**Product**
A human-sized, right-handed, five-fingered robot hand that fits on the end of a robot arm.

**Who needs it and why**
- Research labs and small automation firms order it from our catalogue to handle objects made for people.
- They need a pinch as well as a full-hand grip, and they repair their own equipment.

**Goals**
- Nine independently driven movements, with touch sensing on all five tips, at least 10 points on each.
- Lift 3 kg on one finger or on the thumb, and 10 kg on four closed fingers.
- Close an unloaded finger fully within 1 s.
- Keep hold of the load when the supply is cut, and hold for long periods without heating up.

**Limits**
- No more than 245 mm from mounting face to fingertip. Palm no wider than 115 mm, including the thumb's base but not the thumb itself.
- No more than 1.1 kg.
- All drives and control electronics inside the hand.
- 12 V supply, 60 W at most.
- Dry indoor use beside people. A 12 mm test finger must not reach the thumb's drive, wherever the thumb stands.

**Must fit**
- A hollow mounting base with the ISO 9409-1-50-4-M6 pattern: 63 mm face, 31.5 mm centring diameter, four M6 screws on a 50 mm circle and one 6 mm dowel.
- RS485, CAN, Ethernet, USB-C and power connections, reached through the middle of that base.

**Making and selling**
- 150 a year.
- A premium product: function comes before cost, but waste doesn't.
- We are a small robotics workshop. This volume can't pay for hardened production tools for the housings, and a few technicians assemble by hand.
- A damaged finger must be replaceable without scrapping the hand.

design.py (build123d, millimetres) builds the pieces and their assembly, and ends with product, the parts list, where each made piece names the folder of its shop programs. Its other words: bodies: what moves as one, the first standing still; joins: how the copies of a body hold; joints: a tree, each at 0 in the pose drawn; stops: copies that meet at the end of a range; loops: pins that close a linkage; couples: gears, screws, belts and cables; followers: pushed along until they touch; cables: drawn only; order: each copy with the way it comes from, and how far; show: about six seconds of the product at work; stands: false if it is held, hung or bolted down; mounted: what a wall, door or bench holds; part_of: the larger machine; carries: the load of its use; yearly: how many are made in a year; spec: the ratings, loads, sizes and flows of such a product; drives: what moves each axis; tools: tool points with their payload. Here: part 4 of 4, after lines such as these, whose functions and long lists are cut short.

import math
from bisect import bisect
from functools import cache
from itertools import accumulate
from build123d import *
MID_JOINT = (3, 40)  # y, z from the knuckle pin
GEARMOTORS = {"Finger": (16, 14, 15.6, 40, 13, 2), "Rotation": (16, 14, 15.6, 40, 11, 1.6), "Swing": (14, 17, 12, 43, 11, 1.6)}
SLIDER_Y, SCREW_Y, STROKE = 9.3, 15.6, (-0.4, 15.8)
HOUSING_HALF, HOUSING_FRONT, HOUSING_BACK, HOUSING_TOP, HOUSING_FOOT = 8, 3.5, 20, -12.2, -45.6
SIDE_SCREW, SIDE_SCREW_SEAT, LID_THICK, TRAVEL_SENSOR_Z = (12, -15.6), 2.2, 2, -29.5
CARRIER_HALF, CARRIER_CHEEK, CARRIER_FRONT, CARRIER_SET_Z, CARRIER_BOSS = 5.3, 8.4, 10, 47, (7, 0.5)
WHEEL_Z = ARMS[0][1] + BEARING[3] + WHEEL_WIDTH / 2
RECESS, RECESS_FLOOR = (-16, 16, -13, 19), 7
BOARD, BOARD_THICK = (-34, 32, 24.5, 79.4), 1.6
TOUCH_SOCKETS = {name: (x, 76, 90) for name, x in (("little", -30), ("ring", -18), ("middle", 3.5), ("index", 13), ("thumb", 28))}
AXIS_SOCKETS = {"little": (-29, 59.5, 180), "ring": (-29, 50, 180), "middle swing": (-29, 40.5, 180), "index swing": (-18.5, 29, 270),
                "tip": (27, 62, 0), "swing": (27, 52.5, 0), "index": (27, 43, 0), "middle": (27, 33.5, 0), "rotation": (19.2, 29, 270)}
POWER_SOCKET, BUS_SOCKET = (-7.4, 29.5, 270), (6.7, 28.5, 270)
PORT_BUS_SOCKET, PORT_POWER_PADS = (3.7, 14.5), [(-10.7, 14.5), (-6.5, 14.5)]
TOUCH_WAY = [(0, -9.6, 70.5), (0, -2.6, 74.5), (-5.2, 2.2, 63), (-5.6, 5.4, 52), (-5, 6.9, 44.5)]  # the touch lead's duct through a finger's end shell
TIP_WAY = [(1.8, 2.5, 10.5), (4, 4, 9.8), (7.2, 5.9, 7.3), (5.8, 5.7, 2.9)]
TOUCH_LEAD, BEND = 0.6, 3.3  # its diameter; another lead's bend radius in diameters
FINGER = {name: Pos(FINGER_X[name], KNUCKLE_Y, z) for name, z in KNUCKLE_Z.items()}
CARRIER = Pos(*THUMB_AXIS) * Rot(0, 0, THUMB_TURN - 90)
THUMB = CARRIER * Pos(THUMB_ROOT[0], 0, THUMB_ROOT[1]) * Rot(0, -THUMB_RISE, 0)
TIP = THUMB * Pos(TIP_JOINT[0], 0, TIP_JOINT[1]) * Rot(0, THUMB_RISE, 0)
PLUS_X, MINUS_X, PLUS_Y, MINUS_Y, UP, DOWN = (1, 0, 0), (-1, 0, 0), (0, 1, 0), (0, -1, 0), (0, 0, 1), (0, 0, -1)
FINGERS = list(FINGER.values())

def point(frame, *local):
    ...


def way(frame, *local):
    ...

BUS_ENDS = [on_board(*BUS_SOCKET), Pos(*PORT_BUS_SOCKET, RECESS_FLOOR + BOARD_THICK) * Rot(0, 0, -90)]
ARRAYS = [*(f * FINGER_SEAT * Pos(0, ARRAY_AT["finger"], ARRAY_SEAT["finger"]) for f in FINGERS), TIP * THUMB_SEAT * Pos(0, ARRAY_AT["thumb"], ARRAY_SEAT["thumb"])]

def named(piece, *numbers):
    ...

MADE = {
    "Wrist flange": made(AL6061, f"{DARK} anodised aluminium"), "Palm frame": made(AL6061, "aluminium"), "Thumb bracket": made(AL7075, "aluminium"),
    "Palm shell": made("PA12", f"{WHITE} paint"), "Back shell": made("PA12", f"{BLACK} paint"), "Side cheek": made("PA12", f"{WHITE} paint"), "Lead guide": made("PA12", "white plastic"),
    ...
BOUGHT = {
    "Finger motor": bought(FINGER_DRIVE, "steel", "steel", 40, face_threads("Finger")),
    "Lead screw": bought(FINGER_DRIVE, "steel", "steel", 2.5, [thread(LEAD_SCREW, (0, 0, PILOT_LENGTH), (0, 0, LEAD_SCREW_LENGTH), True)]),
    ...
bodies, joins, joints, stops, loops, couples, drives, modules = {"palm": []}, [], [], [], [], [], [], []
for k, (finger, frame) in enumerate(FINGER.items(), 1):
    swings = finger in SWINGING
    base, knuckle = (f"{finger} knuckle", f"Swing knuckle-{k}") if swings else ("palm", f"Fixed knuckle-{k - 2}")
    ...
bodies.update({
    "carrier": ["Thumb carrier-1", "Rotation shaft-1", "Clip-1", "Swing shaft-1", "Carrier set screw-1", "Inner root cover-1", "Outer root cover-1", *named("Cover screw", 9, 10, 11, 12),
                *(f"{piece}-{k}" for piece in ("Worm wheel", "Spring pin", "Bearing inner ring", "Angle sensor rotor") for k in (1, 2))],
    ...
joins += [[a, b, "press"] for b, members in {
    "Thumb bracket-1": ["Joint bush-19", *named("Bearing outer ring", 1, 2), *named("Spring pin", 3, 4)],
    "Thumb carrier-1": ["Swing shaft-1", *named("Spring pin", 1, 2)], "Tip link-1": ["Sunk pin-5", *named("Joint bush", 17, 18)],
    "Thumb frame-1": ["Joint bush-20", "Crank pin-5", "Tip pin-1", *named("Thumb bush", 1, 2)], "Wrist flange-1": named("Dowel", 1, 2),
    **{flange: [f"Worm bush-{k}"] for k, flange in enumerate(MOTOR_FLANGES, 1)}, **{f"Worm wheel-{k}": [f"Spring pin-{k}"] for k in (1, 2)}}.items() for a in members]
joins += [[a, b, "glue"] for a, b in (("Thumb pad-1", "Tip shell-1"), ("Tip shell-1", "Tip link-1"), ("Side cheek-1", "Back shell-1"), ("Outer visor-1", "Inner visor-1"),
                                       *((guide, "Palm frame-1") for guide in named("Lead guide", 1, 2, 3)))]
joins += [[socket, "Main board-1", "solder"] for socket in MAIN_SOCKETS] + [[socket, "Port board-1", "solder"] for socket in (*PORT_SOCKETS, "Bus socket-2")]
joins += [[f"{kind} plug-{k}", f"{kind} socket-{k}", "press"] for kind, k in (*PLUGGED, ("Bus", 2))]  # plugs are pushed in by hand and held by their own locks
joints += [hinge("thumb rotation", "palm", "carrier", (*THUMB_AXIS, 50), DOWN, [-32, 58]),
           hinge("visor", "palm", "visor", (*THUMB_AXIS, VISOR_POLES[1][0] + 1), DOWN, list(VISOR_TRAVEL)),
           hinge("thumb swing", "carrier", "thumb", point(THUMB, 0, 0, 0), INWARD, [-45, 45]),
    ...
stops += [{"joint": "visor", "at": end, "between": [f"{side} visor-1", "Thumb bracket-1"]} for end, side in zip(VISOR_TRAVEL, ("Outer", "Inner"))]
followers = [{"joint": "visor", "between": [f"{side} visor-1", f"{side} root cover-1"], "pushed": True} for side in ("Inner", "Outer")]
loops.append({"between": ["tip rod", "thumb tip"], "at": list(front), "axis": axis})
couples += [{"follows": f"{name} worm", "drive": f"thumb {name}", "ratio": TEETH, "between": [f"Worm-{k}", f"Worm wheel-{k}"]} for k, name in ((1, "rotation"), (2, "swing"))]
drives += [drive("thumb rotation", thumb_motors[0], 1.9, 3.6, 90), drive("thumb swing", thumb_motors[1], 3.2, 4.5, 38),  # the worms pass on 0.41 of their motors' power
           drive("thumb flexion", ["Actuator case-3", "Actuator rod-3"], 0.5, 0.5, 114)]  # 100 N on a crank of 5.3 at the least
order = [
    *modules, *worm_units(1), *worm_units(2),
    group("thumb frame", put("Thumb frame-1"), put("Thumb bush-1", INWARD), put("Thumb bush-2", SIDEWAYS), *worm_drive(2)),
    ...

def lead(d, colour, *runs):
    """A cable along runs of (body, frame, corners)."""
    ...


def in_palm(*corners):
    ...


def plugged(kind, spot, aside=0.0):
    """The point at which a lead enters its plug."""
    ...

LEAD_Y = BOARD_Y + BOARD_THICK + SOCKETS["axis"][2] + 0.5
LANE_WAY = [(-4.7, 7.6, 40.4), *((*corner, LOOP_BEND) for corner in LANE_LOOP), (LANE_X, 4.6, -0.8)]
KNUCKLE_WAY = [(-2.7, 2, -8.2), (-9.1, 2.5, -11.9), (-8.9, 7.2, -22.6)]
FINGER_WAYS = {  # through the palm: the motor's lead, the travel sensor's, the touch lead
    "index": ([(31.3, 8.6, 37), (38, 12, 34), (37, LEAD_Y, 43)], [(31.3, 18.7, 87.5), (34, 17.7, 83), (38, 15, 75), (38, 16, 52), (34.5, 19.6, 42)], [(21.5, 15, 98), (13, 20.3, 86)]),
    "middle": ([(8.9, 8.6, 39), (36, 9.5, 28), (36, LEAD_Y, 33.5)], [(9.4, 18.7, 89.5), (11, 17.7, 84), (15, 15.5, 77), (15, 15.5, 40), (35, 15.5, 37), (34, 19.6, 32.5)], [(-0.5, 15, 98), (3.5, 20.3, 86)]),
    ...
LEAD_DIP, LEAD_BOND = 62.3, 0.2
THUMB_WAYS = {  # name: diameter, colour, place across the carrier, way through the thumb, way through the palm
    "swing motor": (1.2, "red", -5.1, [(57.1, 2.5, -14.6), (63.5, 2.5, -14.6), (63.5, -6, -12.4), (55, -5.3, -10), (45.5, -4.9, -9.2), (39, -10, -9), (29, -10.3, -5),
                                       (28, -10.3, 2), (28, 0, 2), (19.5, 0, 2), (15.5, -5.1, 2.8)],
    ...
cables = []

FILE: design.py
for finger, frame in FINGER.items():
    socket, (motor_way, sensor_way, touch_way) = AXIS_SOCKETS[finger], FINGER_WAYS[finger]
    motor_end, sensor_end = point(frame, 0, SCREW_Y, HOUSING_FOOT - GEARMOTORS["Finger"][3]), point(frame, 0, HOUSING_BACK + LID_THICK + 0.9, TRAVEL_SENSOR_Z - 10.5)
    cables += [
        lead(1.2, "red", in_palm(motor_end, *motor_way, plugged("axis", socket, -1))),
        lead(0.9, "grey", in_palm(sensor_end, *sensor_way, plugged("axis", socket, 1))),
        lead(TOUCH_LEAD, "yellow", (f"{finger} end", frame, *TOUCH_WAY), (f"{finger} first", frame, *LANE_WAY), ("palm", frame, *KNUCKLE_WAY),
             in_palm(*touch_way, plugged("touch", TOUCH_SOCKETS[finger])))]
for name, (d, colour, y, thumb_way, palm_way) in THUMB_WAYS.items():
    front, gathered = CARRIER_FRONT + LEAD_BOND + d / 2, y - math.copysign(2.8, y)
    cables.append(lead(d, colour, *[("thumb tip", TIP, *TIP_WAY)] * (name == "thumb touch"), ("thumb", THUMB, *thumb_way),
                       ("carrier", CARRIER, (front, y, LEAD_DIP), (front, y, 72), (8, gathered, 78.3), (0, gathered, 78.3)), in_palm(*palm_way)))
cables += [
    lead(1.4, "black", in_palm((-11, -12.5, 71.7), (-9.5, -12.5, 68.2), (-2.3, -11.5, 60.5), (-2.3, 1, 60.5), (-2.3, 7, 52), (-2.3, 9, 24), (-18.5, 10, 19.5), (-18.5, LEAD_Y, 20.5),
                               plugged("axis", AXIS_SOCKETS["index swing"]))),
    lead(1.4, "black", in_palm((-35, -12.5, 82.7), (-34, -12, 72), (-37, -0.8, 70.5), (-42, 0, 58), (-39, 0, 36), (-35.5, 6, 29.8), (-33, 20, 26), (-36.8, LEAD_Y, 40.5),
                               plugged("axis", AXIS_SOCKETS["middle swing"]))),
    lead(1.2, "red", in_palm((-26, 2.2, WHEEL_Z), (-26, 7, WHEEL_Z), (-20, 6, 21), (20.2, 8, 21), (20.2, LEAD_Y, 21), plugged("axis", AXIS_SOCKETS["rotation"], -1))),
    lead(0.9, "grey", in_palm((21.7, -18.5, 76), (17, -15, 77), (18.5, -8, 78.5), (17, 0, 78.5), (16.5, 1, 66), (16.5, 2, 52), (16, 10, 38), (18.2, 12, 22.5), (18.2, LEAD_Y, 22.5),
                              plugged("axis", AXIS_SOCKETS["rotation"], 1))),
    *(lead(1.1, colour, in_palm((x + core, y, RECESS_FLOOR + BOARD_THICK), (x + core, y, bend), (POWER_SOCKET[0] + aside + core, 19.9, bend + 5), plugged("power", POWER_SOCKET, -aside - core)))
      for colour, (x, y), aside, bend in zip(("black", "red"), PORT_POWER_PADS, (1.5, -1.5), (12, 16.5)) for core in (-0.75, 0.75)),
    lead(1.2, "grey", in_palm(point(BUS_ENDS[1], 3.15, 0, 1.45), (PORT_BUS_SOCKET[0], 3, 10.05), (5, 8, 20), (BUS_SOCKET[0], 20.35, 18.5), plugged("bus", BUS_SOCKET)))]

OPEN, CROOK = {f"{finger} flexion": 0 for finger in FINGER}, (0, -5.9, MID_JOINT[1] + 4)
product = {
    "name": "Nine-axis dexterous robot hand",
    "yearly": 150,
    "pieces": {**{name: {"folder": name.lower().replace(" ", "_"), **entry} for name, entry in MADE.items()}, **BOUGHT},
    "bodies": bodies, "joins": joins, "joints": joints, "stops": stops, "loops": loops, "couples": couples, "followers": followers, "drives": drives, "cables": cables, "order": order,
    # 3 kg on one digit and 10 kg on four closed fingers. A finger lifts it on its palm face, in the crook of its mid-joint, and holds it at its pad; the thumb lifts it at its pad
    "tools": [*({"on": f"End shell-{k}", "at": point(frame, *CROOK), "payload_kg": 3} for k, frame in enumerate(FINGERS, 1)),
              {"on": "Tip shell-1", "at": point(ARRAYS[4], 0, 0, 0), "payload_kg": 3}],
    "carries": [{"on": named("First segment", 1, 2, 3, 4), "newtons": 98, "way": PLUS_Y}],
    "stands": False, "mounted": ["Wrist flange-1"], "part_of": "robot arm",
    "spec": {"size": [None, None, 222], "grams": 981, "volts": 12, "watts": 60, "mates": [["Wrist flange-1", "PCD 50"]],
             "loads": [{"on": "End shell-2", "newtons": 30, "way": PLUS_Y, "at": point(FINGERS[1], *CROOK)},
                       {"on": "End shell-2", "newtons": 30, "way": way(ARRAYS[1], *DOWN), "at": point(ARRAYS[1], 0, 0, 0)},
                       {"on": "Tip shell-1", "newtons": 30, "way": way(ARRAYS[4], *DOWN), "at": point(ARRAYS[4], 0, 0, 0)},
                       {"on": "Palm shell-1", "newtons": 98, "way": PLUS_Y, "at": [-10, -20.5, 92]}]},
    "show": [
        {"move": {**OPEN, "index swing": 10, "middle swing": 4, "thumb rotation": -30, "thumb swing": -25}, "seconds": 0.8},
        {"move": {**OPEN, "index swing": 0, "middle swing": 0, "thumb rotation": 34, "thumb swing": 12, "thumb flexion": 20, "index flexion": 42}, "seconds": 1.2},
        {"move": {"thumb rotation": -15, "thumb swing": -10, "thumb flexion": 0, "index flexion": 0, "little flexion": 88}, "seconds": 0.9},
        {"move": {"index flexion": 0, "middle flexion": 0, "ring flexion": 88, "index swing": 8, "middle swing": -3}, "seconds": 0.8},
        {"move": {"index swing": 0, "middle swing": 0, "middle flexion": 75, "index flexion": 60, "thumb rotation": 0, "thumb swing": 0, "thumb flexion": 85}, "seconds": 1.1},
        {"move": {**OPEN, "thumb flexion": 0}, "seconds": 1.1}],
}
